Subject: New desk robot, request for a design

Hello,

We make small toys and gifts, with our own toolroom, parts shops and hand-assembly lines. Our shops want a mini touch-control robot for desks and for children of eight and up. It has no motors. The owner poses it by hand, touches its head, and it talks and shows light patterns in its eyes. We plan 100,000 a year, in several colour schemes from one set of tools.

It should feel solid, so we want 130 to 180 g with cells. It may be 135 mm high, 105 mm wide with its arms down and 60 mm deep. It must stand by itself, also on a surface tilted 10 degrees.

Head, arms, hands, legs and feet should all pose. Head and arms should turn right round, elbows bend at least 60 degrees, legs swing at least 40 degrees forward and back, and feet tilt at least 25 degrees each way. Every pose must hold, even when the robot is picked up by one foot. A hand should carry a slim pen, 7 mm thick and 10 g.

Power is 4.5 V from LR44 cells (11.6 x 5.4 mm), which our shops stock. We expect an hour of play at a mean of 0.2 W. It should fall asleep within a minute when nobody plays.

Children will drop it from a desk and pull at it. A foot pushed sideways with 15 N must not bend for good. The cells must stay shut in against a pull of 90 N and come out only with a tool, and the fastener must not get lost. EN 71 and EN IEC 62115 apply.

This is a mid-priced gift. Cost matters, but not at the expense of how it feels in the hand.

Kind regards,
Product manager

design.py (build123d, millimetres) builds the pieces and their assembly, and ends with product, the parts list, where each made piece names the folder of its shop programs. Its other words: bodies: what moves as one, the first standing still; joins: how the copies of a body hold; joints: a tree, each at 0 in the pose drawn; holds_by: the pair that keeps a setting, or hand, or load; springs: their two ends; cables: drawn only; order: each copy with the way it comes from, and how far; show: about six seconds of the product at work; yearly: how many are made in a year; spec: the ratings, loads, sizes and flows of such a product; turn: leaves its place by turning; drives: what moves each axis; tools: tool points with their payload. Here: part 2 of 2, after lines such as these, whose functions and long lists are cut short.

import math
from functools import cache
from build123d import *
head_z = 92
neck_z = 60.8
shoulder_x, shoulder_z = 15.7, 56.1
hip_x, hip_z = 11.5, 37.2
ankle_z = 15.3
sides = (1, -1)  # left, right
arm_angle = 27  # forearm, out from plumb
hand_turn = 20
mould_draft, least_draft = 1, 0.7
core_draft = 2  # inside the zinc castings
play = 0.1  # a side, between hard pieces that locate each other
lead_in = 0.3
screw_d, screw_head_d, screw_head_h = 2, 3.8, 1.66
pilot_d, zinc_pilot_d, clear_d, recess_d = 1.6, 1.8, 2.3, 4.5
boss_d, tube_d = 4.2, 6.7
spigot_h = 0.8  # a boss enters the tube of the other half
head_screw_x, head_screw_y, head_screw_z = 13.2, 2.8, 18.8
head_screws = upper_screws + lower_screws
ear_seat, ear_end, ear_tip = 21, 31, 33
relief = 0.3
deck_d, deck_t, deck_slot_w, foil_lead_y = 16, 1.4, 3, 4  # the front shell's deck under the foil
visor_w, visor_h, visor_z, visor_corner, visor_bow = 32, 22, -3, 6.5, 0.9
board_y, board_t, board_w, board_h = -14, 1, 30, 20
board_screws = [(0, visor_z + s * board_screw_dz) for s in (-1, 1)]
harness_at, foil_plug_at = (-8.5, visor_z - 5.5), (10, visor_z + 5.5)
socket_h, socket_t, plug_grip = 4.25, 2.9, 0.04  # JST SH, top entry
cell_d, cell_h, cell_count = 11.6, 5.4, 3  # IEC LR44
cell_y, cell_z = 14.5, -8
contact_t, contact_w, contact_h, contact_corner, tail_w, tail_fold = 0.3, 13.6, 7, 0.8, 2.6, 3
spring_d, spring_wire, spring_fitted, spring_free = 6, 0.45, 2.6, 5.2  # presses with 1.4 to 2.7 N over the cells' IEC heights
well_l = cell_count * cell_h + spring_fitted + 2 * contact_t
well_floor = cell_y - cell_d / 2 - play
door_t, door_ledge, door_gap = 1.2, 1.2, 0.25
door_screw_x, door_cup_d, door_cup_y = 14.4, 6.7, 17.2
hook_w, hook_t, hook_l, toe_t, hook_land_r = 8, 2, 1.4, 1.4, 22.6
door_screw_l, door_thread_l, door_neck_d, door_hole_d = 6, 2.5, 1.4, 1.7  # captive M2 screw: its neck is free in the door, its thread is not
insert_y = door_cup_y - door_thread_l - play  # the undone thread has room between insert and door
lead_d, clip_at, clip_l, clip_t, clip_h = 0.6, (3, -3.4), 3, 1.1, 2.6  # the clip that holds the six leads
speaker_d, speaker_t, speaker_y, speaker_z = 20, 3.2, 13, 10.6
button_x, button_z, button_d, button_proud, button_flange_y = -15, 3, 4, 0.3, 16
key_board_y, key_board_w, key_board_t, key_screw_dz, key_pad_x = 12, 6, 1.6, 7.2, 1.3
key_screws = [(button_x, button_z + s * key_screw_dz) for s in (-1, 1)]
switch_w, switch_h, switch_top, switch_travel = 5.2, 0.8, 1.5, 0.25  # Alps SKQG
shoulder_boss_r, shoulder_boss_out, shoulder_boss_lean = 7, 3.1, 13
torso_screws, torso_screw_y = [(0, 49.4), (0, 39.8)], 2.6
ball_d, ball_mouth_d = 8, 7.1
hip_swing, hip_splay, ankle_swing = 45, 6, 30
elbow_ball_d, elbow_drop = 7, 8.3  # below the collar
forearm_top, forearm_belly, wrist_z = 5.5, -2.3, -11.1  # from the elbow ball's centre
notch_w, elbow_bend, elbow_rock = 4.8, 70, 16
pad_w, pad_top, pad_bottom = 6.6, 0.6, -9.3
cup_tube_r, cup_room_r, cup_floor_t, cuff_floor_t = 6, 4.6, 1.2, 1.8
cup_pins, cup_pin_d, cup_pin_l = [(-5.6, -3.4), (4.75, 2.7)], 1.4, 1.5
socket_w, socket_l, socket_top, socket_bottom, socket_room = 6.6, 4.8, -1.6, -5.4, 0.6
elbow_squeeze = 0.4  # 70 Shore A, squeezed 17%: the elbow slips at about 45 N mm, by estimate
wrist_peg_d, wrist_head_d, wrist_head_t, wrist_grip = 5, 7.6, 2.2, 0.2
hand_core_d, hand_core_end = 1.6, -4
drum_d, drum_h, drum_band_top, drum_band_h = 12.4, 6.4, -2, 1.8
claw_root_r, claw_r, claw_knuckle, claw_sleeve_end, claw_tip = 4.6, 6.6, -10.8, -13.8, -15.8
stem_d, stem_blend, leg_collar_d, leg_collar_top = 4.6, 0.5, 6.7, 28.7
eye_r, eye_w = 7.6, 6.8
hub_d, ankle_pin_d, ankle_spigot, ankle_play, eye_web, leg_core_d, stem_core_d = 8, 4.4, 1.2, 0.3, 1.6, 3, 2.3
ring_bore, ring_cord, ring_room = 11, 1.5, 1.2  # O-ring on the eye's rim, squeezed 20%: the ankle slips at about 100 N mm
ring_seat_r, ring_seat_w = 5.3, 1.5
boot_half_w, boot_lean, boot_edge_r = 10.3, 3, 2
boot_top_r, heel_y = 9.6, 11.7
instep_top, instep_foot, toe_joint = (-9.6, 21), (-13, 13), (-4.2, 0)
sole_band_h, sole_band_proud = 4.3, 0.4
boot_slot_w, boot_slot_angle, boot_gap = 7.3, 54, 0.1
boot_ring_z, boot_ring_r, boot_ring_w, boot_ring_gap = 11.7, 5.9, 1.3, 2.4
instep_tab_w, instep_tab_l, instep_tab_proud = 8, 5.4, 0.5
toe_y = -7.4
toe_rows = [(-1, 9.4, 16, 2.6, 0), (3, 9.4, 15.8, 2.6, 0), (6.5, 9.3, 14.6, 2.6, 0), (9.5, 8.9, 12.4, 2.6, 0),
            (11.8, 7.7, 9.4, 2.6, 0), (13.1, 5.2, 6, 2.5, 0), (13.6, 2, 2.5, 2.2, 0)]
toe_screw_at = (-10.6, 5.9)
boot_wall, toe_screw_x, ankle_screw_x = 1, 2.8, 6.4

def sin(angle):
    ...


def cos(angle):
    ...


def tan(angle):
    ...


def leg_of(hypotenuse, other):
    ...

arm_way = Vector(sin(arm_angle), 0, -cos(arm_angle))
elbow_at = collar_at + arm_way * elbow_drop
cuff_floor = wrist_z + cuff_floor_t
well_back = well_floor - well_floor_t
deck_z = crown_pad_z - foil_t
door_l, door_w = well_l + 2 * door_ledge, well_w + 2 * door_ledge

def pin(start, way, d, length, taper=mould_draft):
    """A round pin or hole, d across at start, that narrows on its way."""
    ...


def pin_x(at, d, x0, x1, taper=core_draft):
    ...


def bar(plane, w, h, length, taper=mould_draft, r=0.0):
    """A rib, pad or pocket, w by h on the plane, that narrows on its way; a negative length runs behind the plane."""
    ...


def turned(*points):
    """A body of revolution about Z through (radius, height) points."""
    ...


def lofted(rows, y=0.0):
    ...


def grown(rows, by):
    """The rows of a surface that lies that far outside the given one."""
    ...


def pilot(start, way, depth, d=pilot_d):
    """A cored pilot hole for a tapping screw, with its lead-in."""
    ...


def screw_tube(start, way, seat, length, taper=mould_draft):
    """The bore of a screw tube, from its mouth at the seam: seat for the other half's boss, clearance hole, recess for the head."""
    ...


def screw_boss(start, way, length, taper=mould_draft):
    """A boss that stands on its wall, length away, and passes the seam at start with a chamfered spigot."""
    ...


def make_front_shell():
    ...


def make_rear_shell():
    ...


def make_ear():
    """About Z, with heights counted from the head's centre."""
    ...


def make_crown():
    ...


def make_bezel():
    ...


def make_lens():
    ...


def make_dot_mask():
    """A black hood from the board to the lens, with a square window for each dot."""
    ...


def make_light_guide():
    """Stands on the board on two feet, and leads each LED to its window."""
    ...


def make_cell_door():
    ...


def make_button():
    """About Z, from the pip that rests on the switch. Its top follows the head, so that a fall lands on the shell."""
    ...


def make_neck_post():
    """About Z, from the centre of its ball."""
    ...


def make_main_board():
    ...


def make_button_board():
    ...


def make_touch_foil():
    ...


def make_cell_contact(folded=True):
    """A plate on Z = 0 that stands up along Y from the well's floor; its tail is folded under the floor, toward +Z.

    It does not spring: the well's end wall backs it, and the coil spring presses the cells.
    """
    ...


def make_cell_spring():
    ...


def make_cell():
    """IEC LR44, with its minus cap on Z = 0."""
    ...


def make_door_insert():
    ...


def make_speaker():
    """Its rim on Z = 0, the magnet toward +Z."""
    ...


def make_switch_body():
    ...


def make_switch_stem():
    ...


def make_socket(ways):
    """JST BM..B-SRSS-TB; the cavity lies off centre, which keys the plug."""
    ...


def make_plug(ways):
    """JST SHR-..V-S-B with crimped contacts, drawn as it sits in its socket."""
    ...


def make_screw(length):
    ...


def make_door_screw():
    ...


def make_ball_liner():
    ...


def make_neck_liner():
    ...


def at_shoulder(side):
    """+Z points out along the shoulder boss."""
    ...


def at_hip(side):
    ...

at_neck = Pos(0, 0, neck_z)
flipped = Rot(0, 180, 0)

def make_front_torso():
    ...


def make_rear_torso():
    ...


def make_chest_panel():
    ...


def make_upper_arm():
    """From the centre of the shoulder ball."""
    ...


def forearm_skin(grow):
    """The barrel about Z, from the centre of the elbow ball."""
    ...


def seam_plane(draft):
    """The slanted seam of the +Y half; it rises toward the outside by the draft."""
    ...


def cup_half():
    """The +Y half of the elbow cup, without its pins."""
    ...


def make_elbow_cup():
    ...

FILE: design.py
@cache
def make_elbow_cup_cover():
    r = cup_pin_d / 2
    with BuildPart() as cover:
        add(cup_half())
        for x, z in cup_pins:
            add(Plane((x, 0, z), z_dir=(0, -1, 0)) * turned((0, 0), (r, 0), (r - 0.02, cup_pin_l - lead_in), (r - 0.2, cup_pin_l), (0, cup_pin_l)))
        mirror(about=Plane.XZ, mode=Mode.REPLACE)
    return cover.part


@cache
def make_cuff():
    """The +Y half; its floor closes round the neck of the wrist peg."""
    r, hole = cup_tube_r + play, (wrist_peg_d - wrist_grip) / 2
    with BuildPart() as cuff:
        add(forearm_skin(0))
        split(bisect_by=seam_plane(-mould_draft), keep=Keep.BOTTOM)
        with BuildPart():  # raised panel on the outer side
            with BuildSketch(Plane.YZ.offset(6.2)):
                with Locations((0, (pad_top + pad_bottom) / 2)):
                    RectangleRounded(pad_w, pad_top - pad_bottom, 1.2)
            extrude(amount=3)
            add(forearm_skin(relief), mode=Mode.INTERSECT)
        add(turned((0, wrist_z - 1), (hole + lead_in, wrist_z - 1), (hole + lead_in, wrist_z), (hole, wrist_z + lead_in), (hole, cuff_floor - lead_in),
                   (hole + lead_in, cuff_floor - 0.02), (r - 0.1, cuff_floor + 0.04), (r + 0.02, 4), (0, 4)), mode=Mode.SUBTRACT)
        split(bisect_by=Plane.XZ, keep=Keep.BOTTOM)
    return cuff.part


@cache
def make_cuff_cover():
    with BuildPart() as cover:
        add(make_cuff())
        mirror(about=Plane.XZ, mode=Mode.REPLACE)
    return cover.part


@cache
def make_elbow_socket():
    """A saddle that presses the ball into its seat. Its trough is open at both ends: the ball slides in, and the rubber has room to bulge."""
    with BuildPart() as socket:
        add(bar(Plane.XY.offset(socket_bottom), socket_w, socket_l, socket_top - socket_bottom, r=0.6))
        Cylinder(elbow_ball_d / 2 - elbow_squeeze, 2 * socket_l, rotation=(90, 0, 0), mode=Mode.SUBTRACT)
    return socket.part


def claw():
    """One claw on the +X side of the hand: a root, two sleeves, a knuckle and a tip."""
    root, knuckle = Vector(claw_root_r, 0, 0.6 - drum_h), Vector(claw_r, 0, claw_knuckle)
    slant = Plane(root, x_dir=(0, 1, 0), z_dir=knuckle - root)
    down = Plane(knuckle, x_dir=(0, 1, 0), z_dir=(0, 0, -1))
    length = (knuckle - root).length
    with BuildPart() as part:
        add(bar(slant, 1.9, 1.9, length + 0.3, 0, 0.7))
        add(bar(slant.offset(2), 2.5, 2.5, length - 2.6, 0, 0.9))
        add(bar(down.offset(-0.2), 2.8, 2.8, claw_knuckle - claw_sleeve_end + 0.2, mould_draft, 1))
        add(bar(down, 2, 2, claw_knuckle - claw_tip, mould_draft, 0.7))
        add(bar(Plane((claw_r + 0.4, 0, claw_knuckle - 0.3), x_dir=(0, 1, 0), z_dir=(1, 0, 0)), 1.9, 2.3, 1.7, 3, 0.4))
    return part.part


def hand_core():
    """The blind hole through the peg that keeps the drum from being one lump."""
    top = cuff_floor_t + wrist_head_t
    return pin((0, 0, top), (0, 0, -1), hand_core_d, top - hand_core_end)


@cache
def make_hand():
    """About Z, from the cuff's end face."""
    r, peg, head, t = drum_d / 2, wrist_peg_d / 2, wrist_head_d / 2, cuff_floor_t
    with BuildPart() as hand:
        top, band = t + wrist_head_t, drum_band_top - drum_band_h
        add(turned((0, top), (head - 0.5, top), (head - 0.03, top - 0.5), (head, t + 0.05), (peg, t + 0.02), (peg, 0), (0, 0)))  # peg
        add(turned((0, 0), (peg, 0), (r - 0.5, -0.06), (r - 0.25, -0.3), (r - 0.2, drum_band_top + 0.1), (r + 0.25, drum_band_top), (r + 0.25, band),
                   (r, band - 0.1), (r, 0.4 - drum_h), (r - 0.4, -drum_h), (2, -drum_h - 0.7), (0, -drum_h - 0.7)))
        with BuildPart(mode=Mode.PRIVATE) as quarter:
            add(claw())
            add(bar(Plane((r - 1.2, 0, -0.4), x_dir=(1, 0, 0), z_dir=(0, 0, -1)), 2.8, 3.2, drum_h - 0.3, -least_draft, 0.3))
            add(pin((r, 0, drum_band_top - drum_band_h / 2), (1, 0, 0), 1.4, 0.65, 20))
            add(bar(Plane((3.4, 0, 0.5 - drum_h), x_dir=(1, 0, 0), z_dir=(0, 0, -1)), 4, 3, 1.5, 8))
        with PolarLocations(0, 4):
            add(quarter.part)
        add(hand_core(), mode=Mode.SUBTRACT)
    return hand.part


# ======== Leg and boot

def leg_core():
    """The stepped blind hole that keeps the walls of ball, stem and collar thin; it is slim in the stem, which bears the bending."""
    r, slim, step, end = leg_core_d / 2, stem_core_d / 2, -1.5, ankle_z + eye_r - hip_z - 0.2
    return turned((0, ball_d / 2), (r, ball_d / 2), (r - 0.1, step + 1), (slim, step), (slim - (step - end) * tan(least_draft), end), (0, end))


@cache
def make_leg_link():
    """From the centre of the hip ball."""
    ankle, top, r = ankle_z - hip_z, leg_collar_top - hip_z, leg_collar_d / 2
    with BuildPart() as leg:
        Sphere(ball_d / 2)
        add(turned((0, 0), (stem_d / 2, 0), (stem_d / 2, top), (r - 0.2, top - 0.9), (r, top - 1.3), (r, ankle + eye_r - 1.2), (0, ankle + eye_r - 1.2)))
        fillet(leg.edges().filter_by(GeomType.CIRCLE).sort_by_distance((0, 0, -leg_of(ball_d / 2, stem_d / 2)))[0], stem_blend)
        with BuildPart():  # the eye: rim, web and hub
            hub, bore, w, web = hub_d / 2, (ankle_pin_d + ankle_play) / 2, eye_w / 2, eye_web / 2
            half = [(eye_r, 0), (eye_r - 0.06, w), (ring_bore / 2, w), (ring_bore / 2 - 0.1, web), (hub + 0.1, web), (hub, w),
                    (bore + lead_in, w), (bore + 0.03, w - lead_in), (bore, 0)]
            add(Plane((0, 0, ankle), x_dir=(0, 0, -1), z_dir=(1, 0, 0)) * turned(*half, *[(a, -b) for a, b in half[-2:0:-1]]))
        add(leg_core(), mode=Mode.SUBTRACT)
    return leg.part


def boot_side(inset):
    """The boot's leaning side face."""
    return Plane((boot_half_w - inset, 0, 0), z_dir=(cos(boot_lean), 0, sin(boot_lean)))


def sole_plane(inset):
    return Plane((0, 0, inset), z_dir=(-sin(core_draft if inset else mould_draft), 0, 1))


@cache
def boot_upper(inset):
    """The ankle block of the +X half, or with an inset the room in it."""
    r = boot_top_r
    back, ledge = (r * cos(8), ankle_z + r * sin(8)), (-r * sin(50), ankle_z + r * cos(50))
    toe_way = (Vector(toe_joint) - Vector(instep_foot)) / -instep_foot[1]
    with BuildPart() as upper:
        with BuildSketch(Plane.YZ.offset(-1)) as side:
            with BuildLine():
                TangentArc(back, ledge, tangent=(-sin(8), cos(8)))
                instep = [instep_foot] if inset else [instep_top, instep_foot]
                Polyline(ledge, *instep, Vector(toe_joint) + toe_way * -4, (back[0] + (back[1] + 4) * tan(8), -4), back)
            make_face()
            for corner, radius in [(instep_foot, 3.5), (ledge, 8)] if inset else [(instep_foot, 2.6), (instep_top, 2.4), (ledge, 1)]:
                fillet(side.vertices().sort_by_distance((*corner, 0))[0], radius)
            if inset:
                offset(amount=-inset)
        extrude(amount=13, dir=(1, 0, 0), taper=core_draft if inset else mould_draft)
        split(bisect_by=boot_side(inset), keep=Keep.BOTTOM)
        fillet([e for e in upper.faces().sort_by(Axis.X)[-1].edges() if e.center().Z > -2], boot_edge_r - inset * 1.1)
    return upper.part


@cache
def boot_toe(inset):
    return lofted(grown(toe_rows, -inset) if inset else toe_rows, toe_y)


def boot_slot():
    """Where the leg's eye comes through the top."""
    with BuildPart() as slot:
        with BuildSketch(Plane.YZ.offset(-1)):
            reach = boot_top_r + 3
            Polygon((0, ankle_z), *[(reach * sin(a), ankle_z + reach * cos(a)) for a in (boot_slot_angle, 0, -boot_slot_angle)], align=None)
        extrude(amount=boot_slot_w / 2 + 1, dir=(1, 0, 0), taper=core_draft)
    return slot.part


@cache
def boot_room(inset):
    with BuildPart() as room:
        add(boot_upper(inset))
        add(boot_toe(inset))
        split(bisect_by=sole_plane(inset))
    return room.part


@cache
def boot_half():
    """The plain +X half, from the point of the sole under the ankle."""
    with BuildPart() as half:
        add(boot_upper(0))
        add(boot_toe(0))
        with BuildPart() as band:  # raised edge of the sole
            with BuildSketch(Plane.YZ.offset(-1)):
                slope, heel = (toe_joint[0] - instep_foot[0]) / instep_foot[1], heel_y + sole_band_proud
                Polygon((toe_joint[0] + 1.4 + slope, -1), (heel + 0.2, -1), (heel - 0.4, sole_band_h), (toe_joint[0] + 1.4 - slope * sole_band_h, sole_band_h), align=None)
            extrude(amount=13, dir=(1, 0, 0), taper=mould_draft)
            split(bisect_by=boot_side(-sole_band_proud), keep=Keep.BOTTOM)
            fillet(band.faces().sort_by(Axis.X)[-1].edges().sort_by(Axis.Y)[-1], 1.6)
        with BuildPart():  # broken ring
            with BuildSketch(Plane.YZ.offset(boot_half_w - 1.5)):
                with Locations((0, boot_ring_z)):
                    Circle(boot_ring_r)
                    Circle(boot_ring_r - boot_ring_w, mode=Mode.SUBTRACT)
                    Rectangle(3 * boot_ring_r, boot_ring_gap, mode=Mode.SUBTRACT)
            extrude(amount=2)
            split(bisect_by=boot_side(-relief), keep=Keep.BOTTOM)
        top, foot = Vector(0, *instep_top), Vector(0, *instep_foot)  # instep tab
        instep = Plane((top + foot) / 2 + (top - foot) * 0.04, x_dir=(1, 0, 0), z_dir=Vector(1, 0, 0).cross(top - foot))
        add(bar(instep.offset(-0.6), instep_tab_w + 0.5, instep_tab_l + 0.2, instep_tab_proud + 0.6, 12, 1.1))
        split(bisect_by=sole_plane(0))
        split(bisect_by=Plane.YZ.offset(boot_gap))
        add(boot_room(boot_wall), mode=Mode.SUBTRACT)
        add(boot_slot(), mode=Mode.SUBTRACT)
    return half.part


ankle_at = (0, ankle_z)


@cache
def make_outer_boot(side):
    """The half with the O-ring's seat, the ankle pin and the toe boss, on whose ends the other half is screwed; side = 1 for the left foot."""
    pin_end, r, seat = -eye_w / 2 - ankle_spigot, ankle_pin_d / 2, eye_w / 2 + ring_room
    with BuildPart() as boot:
        add(boot_half())
        with BuildPart():
            add(screw_boss((0, *toe_screw_at), (1, 0, 0), 12, core_draft))
            add(Plane((0, *ankle_at), z_dir=(1, 0, 0)) * turned((0, pin_end), (r - 0.4, pin_end), (r - 0.1, pin_end + lead_in),
                                                                (r + 0.1, eye_w / 2), (r + 0.3, 12), (0, 12)))
            add(pin_x(ankle_at, 2 * (ring_seat_r + ring_seat_w), seat, 12, -core_draft) - pin_x(ankle_at, 2 * ring_seat_r, seat, 12))
            for w, h in ((ring_bore - 2 * play, 1), (1, ring_bore - 2 * play)):  # ribs that brace the pin and centre the ring
                add(bar(Plane((eye_w / 2 + lead_in, *ankle_at), x_dir=(0, 1, 0), z_dir=(1, 0, 0)), w, h, 9, -core_draft))
            add(boot_trim(), mode=Mode.INTERSECT)
        add(pilot((-spigot_h, *toe_screw_at), (1, 0, 0), 5, zinc_pilot_d), mode=Mode.SUBTRACT)
        add(pilot((pin_end, *ankle_at), (1, 0, 0), 5, zinc_pilot_d), mode=Mode.SUBTRACT)
        if side < 0:
            mirror(about=Plane.YZ, mode=Mode.REPLACE)
    return boot.part


@cache
def boot_trim():
    """A body that ends inside the boot's side wall; bosses are trimmed to it."""
    return boot_room(boot_wall / 2) + Solid.make_box(5, 12, 12, Plane((-5.5, -6, ankle_z - 6)))


@cache
def make_inner_boot(side):
    """The half that the screws go through; side = 1 for the left foot."""
    with BuildPart() as boot:
        add(boot_half())
        with BuildPart():
            add(pin_x(toe_screw_at, tube_d, 0, 12, -core_draft))
            add(pin_x(ankle_at, tube_d + 0.6, eye_w / 2, 12, -core_draft))
            add(boot_trim(), mode=Mode.INTERSECT)
        add(screw_tube((0, *toe_screw_at), (1, 0, 0), toe_screw_x, 12, core_draft), mode=Mode.SUBTRACT)
        add(pin_x(ankle_at, recess_d, ankle_screw_x, 12, -core_draft), mode=Mode.SUBTRACT)
        add(pin_x(ankle_at, clear_d, 0, 8, 0.01), mode=Mode.SUBTRACT)
        add(pin_x(ankle_at, ankle_pin_d + play, eye_w / 2 + ankle_spigot, 0, -core_draft), mode=Mode.SUBTRACT)
        if side > 0:
            mirror(about=Plane.YZ, mode=Mode.REPLACE)
    return boot.part


def make_ankle_ring():
    with BuildPart() as ring:
        Torus((ring_bore + ring_cord) / 2, ring_cord / 2)
    return ring.part


# ======== Places

in_head = Pos(0, 0, head_z)
facing_front, facing_back = Rot(90, 0, 0), Rot(-90, 0, 0)  # turn a piece's +Z to -Y and to +Y


def head_spot(at, y):
    return in_head * Pos(at[0], y, at[1])


def at_arm(side):
    return Pos(side * shoulder_x, 0, shoulder_z) * Rot(0, 0, 90 - side * 90)


def at_forearm(side):
    return at_arm(side) * Pos(elbow_at) * Rot(0, -arm_angle, 0)


def at_hand(side):
    return at_forearm(side) * Pos(0, 0, wrist_z) * Rot(0, 0, -side * hand_turn)


def at_boot_screw(side, at, x):
    return Pos(side * (hip_x - x), *at) * Rot(0, -side * 90, 0)


def at_contact(end):
    return head_spot((end * (well_l / 2), cell_z), well_floor) * Rot(0, -end * 90, 0)


def along_well(x):
    return head_spot((x - well_l / 2, cell_z), cell_y) * Rot(0, 90, 0)


board_back = board_y + board_t
at_harness, at_foil_plug = (head_spot(at, board_back) * facing_back for at in (harness_at, foil_plug_at))
at_switch = head_spot((button_x, button_z), key_board_y) * facing_back

if __name__ == "__main__":
    short_screw, screw, long_screw = make_screw(5), make_screw(6), make_screw(8)
    ball_liner, cell, contact = make_ball_liner(), make_cell(), make_cell_contact()
    assembly = Compound(children=[
        Pos(0, 0, 0) * make_front_torso(),  # Front torso-1
        Pos(0, 0, 0) * make_rear_torso(),  # Rear torso-1
        Pos(0, 0, 0) * make_chest_panel(),  # Chest panel-1
        *[Pos(x, torso_screw_y, z) * facing_back * screw for x, z in torso_screws],  # Torso screw
        at_neck * flipped * make_neck_liner(),  # Neck liner-1
        *[at_shoulder(s) * flipped * ball_liner for s in sides],  # Ball liner
        *[at_hip(s) * ball_liner for s in sides],  # Ball liner
        at_neck * make_neck_post(),  # Neck post-1
        in_head * make_front_shell(),  # Front shell-1
        in_head * make_rear_shell(),  # Rear shell-1
        *[head_spot(at, head_screw_y) * facing_back * long_screw for at in head_screws],  # Head screw
        *[in_head * Rot(0, s * 90, 0) * make_ear() for s in sides],  # Ear
        in_head * make_crown(),  # Crown plate-1
        in_head * Pos(0, 0, deck_z) * make_touch_foil(),  # Touch foil-1
        in_head * make_bezel(),  # Bezel-1
        in_head * make_lens(),  # Lens-1
        in_head * make_dot_mask(),  # Dot mask-1
        in_head * make_light_guide(),  # Light guide-1
        head_spot((0, visor_z), board_back) * facing_front * make_main_board(),  # Main board-1
        *[head_spot(at, board_back) * facing_back * short_screw for at in board_screws],  # Board screw
        at_harness * make_socket(6),  # Harness socket-1
        at_harness * make_plug(6),  # Harness plug-1
        at_foil_plug * make_socket(2),  # Foil socket-1
        at_foil_plug * make_plug(2),  # Foil plug-1
        head_spot((0, speaker_z), speaker_y) * facing_front * make_speaker(),  # Speaker-1
        at_switch * Pos(0, 0, -key_board_t) * make_button_board(),  # Button board-1
        *[head_spot(at, key_board_y - key_board_t) * facing_front * screw for at in key_screws],  # Key screw
        at_switch * make_switch_body(),  # Switch body-1
        at_switch * make_switch_stem(),  # Switch stem-1
        at_switch * Pos(0, 0, switch_top) * make_button(),  # Button-1
        *[at_contact(end) * contact for end in (-1, 1)],  # Cell contact
        along_well(contact_t) * make_cell_spring(),  # Cell spring-1
        *[along_well(contact_t + spring_fitted + k * cell_h) * cell for k in range(cell_count)],  # Cell
        in_head * make_cell_door(),  # Cell door-1
        head_spot((door_screw_x, cell_z), insert_y) * facing_back * make_door_insert(),  # Door insert-1
        head_spot((door_screw_x, cell_z), door_cup_y + door_t) * facing_back * make_door_screw(),  # Door screw-1
        *[at_arm(s) * make_upper_arm() for s in sides],  # Upper arm
        *[at_forearm(s) * make_elbow_cup() for s in sides],  # Elbow cup
        *[at_forearm(s) * make_elbow_cup_cover() for s in sides],  # Elbow cup cover
        *[at_forearm(s) * make_elbow_socket() for s in sides],  # Elbow socket
        *[at_forearm(s) * make_cuff() for s in sides],  # Cuff
        *[at_forearm(s) * make_cuff_cover() for s in sides],  # Cuff cover
        *[at_hand(s) * make_hand() for s in sides],  # Hand
        *[at_hip(s) * make_leg_link() for s in sides],  # Leg link
        Pos(hip_x, 0, 0) * make_outer_boot(1),  # Left outer boot-1
        Pos(hip_x, 0, 0) * make_inner_boot(1),  # Left inner boot-1
        Pos(-hip_x, 0, 0) * make_outer_boot(-1),  # Right outer boot-1
        Pos(-hip_x, 0, 0) * make_inner_boot(-1),  # Right inner boot-1
        *[at_boot_screw(s, toe_screw_at, toe_screw_x) * screw for s in sides],  # Toe screw
        *[at_boot_screw(s, ankle_at, ankle_screw_x) * screw for s in sides],  # Ankle screw
        *[at_boot_screw(s, ankle_at, -(eye_w + ring_room) / 2) * make_ankle_ring() for s in sides],  # Ankle ring
    ])


# ======== The product

def copies(name, *numbers):
    return [f"{name}-{n}" for n in numbers]


def made(name, material, finish, **more):
    return {name: {"folder": name.lower().replace(" ", "_"), "material": material, "finish": finish, **more}}


def limbs(side):
    """Bodies and joints of one side's arm and leg."""
    name, other, k = ("left", "right", 1) if side > 0 else ("right", "left", 2)
    boot = [f"{name.title()} outer boot-1", f"{name.title()} inner boot-1"]
    elbow, way = tuple(at_forearm(side).position), (side * arm_way.X, 0, arm_way.Z)
    bodies = {f"{name} upper arm": [f"Upper arm-{k}"],
              f"{name} forearm": [f"{piece}-{k}" for piece in ("Elbow cup", "Elbow cup cover", "Elbow socket", "Cuff", "Cuff cover")],
              f"{name} hand": [f"Hand-{k}"], f"{name} leg": [f"Leg link-{k}"], f"{name} boot": [*boot, f"Toe screw-{k}", f"Ankle screw-{k}", f"Ankle ring-{k}"]}
    joints = [
        {"name": f"{name} shoulder", "type": "ball", "on": "torso", "moves": f"{name} upper arm", "at": (side * shoulder_x, 0, shoulder_z), "axis": (1, 0, 0),
         "range": {"tilt": [-28, 28], "lean": sorted((-side * 14, side * 28)), "turn": [-180, 180]},
         "after": {"neck.turn": 90},  # only the full turn needs the ear out of the way
         "holds_by": [f"Ball liner-{k}", f"Upper arm-{k}"]},
        {"name": f"{name} elbow", "type": "ball", "on": f"{name} upper arm", "moves": f"{name} forearm", "at": elbow, "axis": way,
         "range": {"tilt": [-elbow_rock, elbow_rock], "lean": sorted((-side * elbow_bend, side * elbow_rock)), "turn": [-180, 180]},
         "after": {f"{name} shoulder.turn": -90}, "holds_by": [f"Elbow socket-{k}", f"Upper arm-{k}"]},
        {"name": f"{name} wrist", "type": "hinge", "on": f"{name} forearm", "moves": f"{name} hand", "at": tuple(at_hand(side).position), "axis": way,
         "holds_by": [f"Hand-{k}", f"Cuff-{k}"]},
        {"name": f"{name} hip", "type": "ball", "on": "torso", "moves": f"{name} leg", "at": (side * hip_x, 0, hip_z), "axis": (0, 0, 1),
         "range": {"tilt": [-hip_splay, hip_splay], "lean": [-hip_swing, hip_swing], "turn": [-180, 180]},  # tilts 9 when plumb, 5 at the slot's ends
         "lifted": True, "after": {f"{other} hip.lean": -hip_swing, f"{name} hip.lean": hip_swing},
         "holds_by": [f"Ball liner-{k + 2}", f"Leg link-{k}"]},
        {"name": f"{name} ankle", "type": "hinge", "on": f"{name} leg", "moves": f"{name} boot", "at": (side * hip_x, 0, ankle_z), "axis": (1, 0, 0),
         "range": [-ankle_swing, ankle_swing], "lifted": True, "holds_by": [f"Ankle ring-{k}", f"Leg link-{k}"]}]
    return bodies, joints


def put(names, way=None, travel=20, **more):
    return {"put": [names] if isinstance(names, str) else names, **({"from": way, "travel": travel} if way else {}), **more}


def limb_groups(side):
    """One side's arm and leg, each built aside from one side; last, the liner is clipped on its ball."""
    name, k = ("left", 1) if side > 0 else ("right", 2)
    across, inward = (0, -side, 0), (-side, 0, 0)
    behind_ball = (-side * cos(shoulder_boss_lean), 0, -sin(shoulder_boss_lean))
    arm = [put(f"{piece}-{k}", across) for piece in ("Elbow cup", "Elbow socket", "Upper arm", "Hand", "Elbow cup cover", "Cuff cover")]
    return [{"group": f"{name} arm", "steps": [put(f"Cuff-{k}"), *arm, put(f"Ball liner-{k}", behind_ball, 10)]},
            {"group": f"{name} leg", "steps": [put(f"{name.title()} outer boot-1"), put(f"Ankle ring-{k}", inward, 15), put(f"Leg link-{k}", inward, 15),
                                               put(f"{name.title()} inner boot-1", inward, 15), put([f"Toe screw-{k}", f"Ankle screw-{k}"], inward),
                                               put(f"Ball liner-{k + 2}", UP, 10)]}]


def greeting(side):
    name = "left" if side > 0 else "right"
    shoulder, elbow, wrist, hip, ankle = (f"{name} {joint}" for joint in ("shoulder", "elbow", "wrist", "hip", "ankle"))
    lift = {"neck.turn": side * 35, f"{shoulder}.turn": -90, f"{hip}.lean": hip_swing, ankle: ankle_swing}
    return [{"move": lift, "seconds": 0.8},
            {"move": {f"{elbow}.turn": side * 90, wrist: side * 180, ankle: -15}, "seconds": 0.6},
            {"move": {f"{elbow}.turn": 0, wrist: 0, f"{hip}.turn": side * 25, "neck.lean": 8}, "seconds": 0.6},
            {"move": {f"{elbow}.lean": -side * 50, f"{hip}.turn": 0}, "seconds": 0.5},
            {"move": {f"{elbow}.lean": 0, "neck.lean": 0, ankle: ankle_swing}, "seconds": 0.4},
            {"move": dict.fromkeys(lift, 0), "seconds": 0.7}]

def lead(colour, start, way, *via):
    """A 30 AWG lead from the rear shell through its clip to one way of the harness plug.

    About 80 mm lie between clip and plug, enough to lay the shell aside; the loop is stowed in the left ear, clear of the seam.
    """
    layer, row = divmod(way - 1, 2)
    y, z = well_back - (layer + 0.6) * lead_d, clip_at[1] + (row - 0.5) * lead_d
    end_x, end_z, front = harness_at[0] + 3.5 - way, harness_at[1], (layer - 4.5) * lead_d
    points = [(start, FRONT), *via, ((clip_at[0] - clip_l, y, z), LEFT), ((clip_at[0] + clip_l, y, z), LEFT), ((ear_seat, y, z), LEFT),
              ((ear_seat + y - 1, (y + front) / 2, z - 1.5), FRONT), ((ear_seat, front, z - 3), RIGHT),
              ((end_x + 4, front, end_z + (row - 0.5) * lead_d), RIGHT), ((end_x, plug_top, end_z), FRONT)]
    return wire(colour, points)


def wire(colour, points):
    return {"d": lead_d, "finish": f"{colour} plastic", "through": [["head", (x, y, head_z + z), way] for (x, y, z), way in points]}


FRONT, BACK, UP, DOWN, LEFT, RIGHT = (0, -1, 0), (0, 1, 0), (0, 0, 1), (0, 0, -1), (1, 0, 0), (-1, 0, 0)
plug_top = board_back + socket_h + 2
tail_x, tail_y = well_l / 2 - tail_fold + 0.5, well_back - contact_t
(left_bodies, left_joints), (right_bodies, right_joints) = limbs(1), limbs(-1)
white, yellow, black, white_paint = "#f4f4f6 plastic", "#f5c018 plastic", "#161616 plastic", "#f2f2f0 paint"
product = {
    "name": "Ruby touch-control desk robot",
    "yearly": 100000,
    "pieces": {
        **made("Front torso", "zinc", white_paint), **made("Rear torso", "zinc", white_paint), **made("Chest panel", "ABS", yellow),
        **made("Neck liner", "TPE", "grey rubber"), **made("Ball liner", "TPE", "grey rubber"), **made("Neck post", "acetal (POM)", white),
        **made("Front shell", "ABS", white), **made("Rear shell", "ABS", white), **made("Ear", "ABS", white), **made("Crown plate", "ABS", white),
        **made("Bezel", "ABS", yellow), **made("Lens", "PC", "#500808 clear"), **made("Dot mask", "ABS", black), **made("Light guide", "PC", "#ff3c14 plastic"),
        **made("Main board", "FR4", "green"), **made("Button board", "FR4", "green"), **made("Touch foil", "copper", "copper"),
        **made("Button", "ABS", white), **made("Cell door", "ABS", white),
        **made("Cell contact", "steel DC01", "nickel", set=True), **made("Cell spring", "stainless steel 304", "nickel"),
        **made("Upper arm", "acetal (POM)", black), **made("Elbow cup", "ABS", yellow), **made("Elbow cup cover", "ABS", yellow),
        **made("Elbow socket", "TPE", black), **made("Cuff", "ABS", white), **made("Cuff cover", "ABS", white),
        **made("Hand", "TPE", black), **made("Leg link", "acetal (POM)", black),
        **made("Left outer boot", "zinc", white_paint), **made("Left inner boot", "zinc", white_paint),
        **made("Right outer boot", "zinc", white_paint), **made("Right inner boot", "zinc", white_paint),
        "Board screw": {"bought": "TAPPING 2x5"},
        "Torso screw": {"bought": "TAPPING 2x6"}, "Key screw": {"bought": "TAPPING 2x6"}, "Toe screw": {"bought": "TAPPING 2x6"},
        "Ankle screw": {"bought": "TAPPING 2x6"}, "Head screw": {"bought": "TAPPING 2x8"}, "Ankle ring": {"bought": f"ORING {ring_bore}x{ring_cord}"},
        "Door insert": {"bought": "INSERT M2x3"},
        "Door screw": {"bought": "captive pan head screw M2 x 6, cross recess, 2.5 of thread on a neck of 1.4", "material": "steel", "finish": "nickel", "grams": 0.22,
                       "threads": [{"male": True, "d": screw_d, "pitch": 0.4, "from": (0, 0, door_thread_l - door_screw_l), "to": (0, 0, -door_screw_l)}]},
        "Cell": {"bought": "LR44 alkaline button cell 1.5 V", "material": "steel", "finish": "nickel", "grams": 1.95},
        "Speaker": {"bought": "mylar speaker 20 mm 32 ohm 0.5 W", "material": "ABS", "finish": black, "grams": 2},
        "Switch body": {"bought": "tact switch Alps SKQG 5.2 x 5.2 x 1.5, 12 V 50 mA", "material": "PA6", "finish": "stainless steel", "grams": 0.06},
        "Switch stem": {"bought": "tact switch Alps SKQG 5.2 x 5.2 x 1.5, 12 V 50 mA", "material": "PA6", "finish": black, "grams": 0.01},
        "Harness socket": {"bought": "JST SH socket BM06B-SRSS-TB, 1 A", "material": "PA6", "finish": "#e8e0c8 plastic", "grams": 0.1},
        "Harness plug": {"bought": "JST SH plug SHR-06V-S-B, 1 A", "material": "PA6", "finish": white, "grams": 0.1},
        "Foil socket": {"bought": "JST SH socket BM02B-SRSS-TB, 1 A", "material": "PA6", "finish": "#e8e0c8 plastic", "grams": 0.05},
        "Foil plug": {"bought": "JST SH plug SHR-02V-S-B, 1 A", "material": "PA6", "finish": white, "grams": 0.05}},
    "bodies": {
        "torso": ["Front torso-1", "Rear torso-1", "Chest panel-1", "Neck liner-1", *copies("Ball liner", 1, 2, 3, 4), *copies("Torso screw", 1, 2)],
        "head": ["Front shell-1", "Rear shell-1", "Neck post-1", "Crown plate-1", "Touch foil-1", "Bezel-1", "Lens-1", "Dot mask-1", "Light guide-1",
                 "Main board-1", "Harness socket-1", "Harness plug-1", "Foil socket-1", "Foil plug-1", "Speaker-1", "Button board-1", "Switch body-1",
                 "Cell spring-1", "Cell door-1", "Door screw-1", "Door insert-1", *copies("Ear", 1, 2), *copies("Head screw", 1, 2, 3, 4),
                 *copies("Board screw", 1, 2), *copies("Key screw", 1, 2), *copies("Cell contact", 1, 2), *copies("Cell", 1, 2, 3)],
        "button": ["Button-1", "Switch stem-1"],  # the button only lies on the stem
        **left_bodies, **right_bodies},
    "joins": [["Chest panel-1", "Front torso-1", "glue"], ["Speaker-1", "Rear shell-1", "glue"],
              *[[f"{one}-{k}", f"{other}-{k}", "glue"] for k in (1, 2) for one, other in
                (("Cuff", "Elbow cup"), ("Elbow cup cover", "Elbow cup"), ("Cuff cover", "Elbow cup cover"), ("Cuff cover", "Cuff"))],
              ["Touch foil-1", "Front shell-1", "glue"], ["Door insert-1", "Rear shell-1", "press"],  # the insert is pressed in hot
              ["Harness socket-1", "Main board-1", "solder"], ["Foil socket-1", "Main board-1", "solder"],
              ["Switch body-1", "Button board-1", "solder"], ["Cell spring-1", "Cell contact-1", "solder"],
              ["Harness plug-1", "Harness socket-1", "press"], ["Foil plug-1", "Foil socket-1", "press"],  # JST's friction lock, unplugged by hand
              ["Cell contact-1", "Rear shell-1", "stake"], ["Cell contact-2", "Rear shell-1", "stake"]],  # the tails are folded over, not upset
    "joints": [
        {"name": "neck", "type": "ball", "on": "torso", "moves": "head", "at": (0, 0, neck_z), "axis": (0, 0, 1),
         "range": {"tilt": [-10, 10], "lean": [-17, 17], "turn": [-180, 180]}, "holds_by": ["Neck liner-1", "Neck post-1"]},
        {"name": "button", "type": "slide", "on": "head", "moves": "button", "at": tuple(at_switch.position), "axis": (0, -1, 0), "range": [0, switch_travel],
         "holds_by": ["Switch stem-1", "Switch body-1"]},  # the switch's own dome pushes it back
        *left_joints, *right_joints],
    "springs": [{"copy": "Cell spring-1", "from": ["head", tuple(along_well(contact_t).position)],
                 "to": ["head", tuple(along_well(contact_t + spring_fitted).position)]}],
    # Supply: three LR44 in series, 4.5 V, on J1.1 and J1.2 of the main board, through fuse F1 (150 mA) and diode D20 to the main rail;
    #   about 45 mA mean in play, 100 mA peak with speaker and eyes on.
    # Touch rail: 2.5 V, 10 uA, from regulator U3, which D21 and C5 feed through the dips of speech. Touch foil: to U2 through J2.1.
    # Speaker: 32 ohm, from Q1 through J1.3 and J1.4. Power button: wakes U1 through J1.5 and J1.6.
    # Eyes: 18 LEDs on the main board, multiplexed by U1. No lead crosses a joint; U1 sleeps after 40 s.
    "cables": [lead("red", (tail_x, tail_y, cell_z), 1, ((3, 4.5, cell_z), RIGHT), ((-3.5, 5.5, cell_z + 2.2), UP)),
               lead("black", (-tail_x, tail_y, cell_z), 2, ((-tail_x, 4.6, cell_z + 2.4), UP)),
               *[lead("white", (x, speaker_y - 2, speaker_z - 7.5), way, ((x - 5, 5.5, 0.4), DOWN)) for x, way in ((-1.5, 3), (1.5, 4))],
               *[lead("yellow", (button_x + x, key_board_y - key_board_t, button_z), way, ((button_x + x + 3, 5.3, 0.5 + x), (1, 0, -1)))
                 for x, way in ((-key_pad_x, 5), (key_pad_x, 6))],
               wire("blue", [((0, foil_lead_y, deck_z), DOWN), ((0, 1, 17), (0, -1, -1)), ((5, -2, 7), LEFT),
                             ((foil_plug_at[0] + 0.5, plug_top, foil_plug_at[1]), FRONT)])],
    "order": [
        {"group": "main board", "steps": [put("Main board-1"), put(["Harness socket-1", "Foil socket-1"], BACK, 10)]},
        {"group": "button board", "steps": [put("Button board-1"), put(["Switch body-1", "Switch stem-1"], BACK, 10)]},
        {"group": "minus contact", "steps": [put("Cell contact-1"), put("Cell spring-1", LEFT, 10)]},
        {"group": "back of the head", "steps": [
            put("Rear shell-1"), put("Door insert-1", FRONT), put("@minus contact", BACK, 25), put("Cell contact-2", BACK, 25), put("Speaker-1", FRONT),
            put("Button-1", FRONT, 30), put("@button board", FRONT), put(copies("Key screw", 1, 2), FRONT)]},
        {"group": "head", "steps": [
            put("Front shell-1"), put("Bezel-1", BACK, 30), put("Lens-1", BACK, 30), put("Dot mask-1", BACK, 30), put("Light guide-1", BACK, 30),
            put("@main board", BACK), put(copies("Board screw", 1, 2), BACK), put("Touch foil-1", UP), put("Foil plug-1", BACK),
            put(copies("Ear", 1, 2), BACK), put("Neck post-1", BACK), put("Harness plug-1", BACK), put("@back of the head", BACK),
            put(copies("Head screw", 3, 4), BACK, 35), put("Crown plate-1", UP), put(copies("Head screw", 1, 2), BACK, 35), put("Neck liner-1", DOWN, 10)]},
        *limb_groups(1), *limb_groups(-1),
        put("Front torso-1"), put("Chest panel-1", FRONT, 15),
        put("@left leg", BACK, 40), put("@right leg", BACK, 40), put("@left arm", BACK), put("@right arm", BACK), put("@head", BACK, 40),
        put("Rear torso-1", BACK), put(copies("Torso screw", 1, 2), BACK),
        put("Cell-1", BACK), put("Cell-2", BACK), put("Cell-3", BACK),
        put("Cell door-1", path=[(1, 0.5, 0), (0, 15, 0)],
            turn={"at": (-door_l / 2 - 0.5, hook_land_r + 1, head_z + cell_z), "axis": UP, "angle": 20}),
        put("Door screw-1", BACK)],  # its thread is driven right through the door, and then keeps it there
    "show": [
        {"move": {"button": switch_travel}, "seconds": 0.3}, {"move": {"button": 0}, "light": True, "seconds": 0.3},
        *greeting(-1), *greeting(1)],
    "drives": [],
    "tools": [{"on": f"Hand-{k}", "at": tuple((at_hand(s) * Pos(0, 0, claw_knuckle)).position), "payload_kg": 0.01} for k, s in enumerate(sides, 1)],
    "spec": {"size": [94, 54, 120], "grams": 152, "volts": 4.5, "watts": 0.2, "run_hours": 1},
}
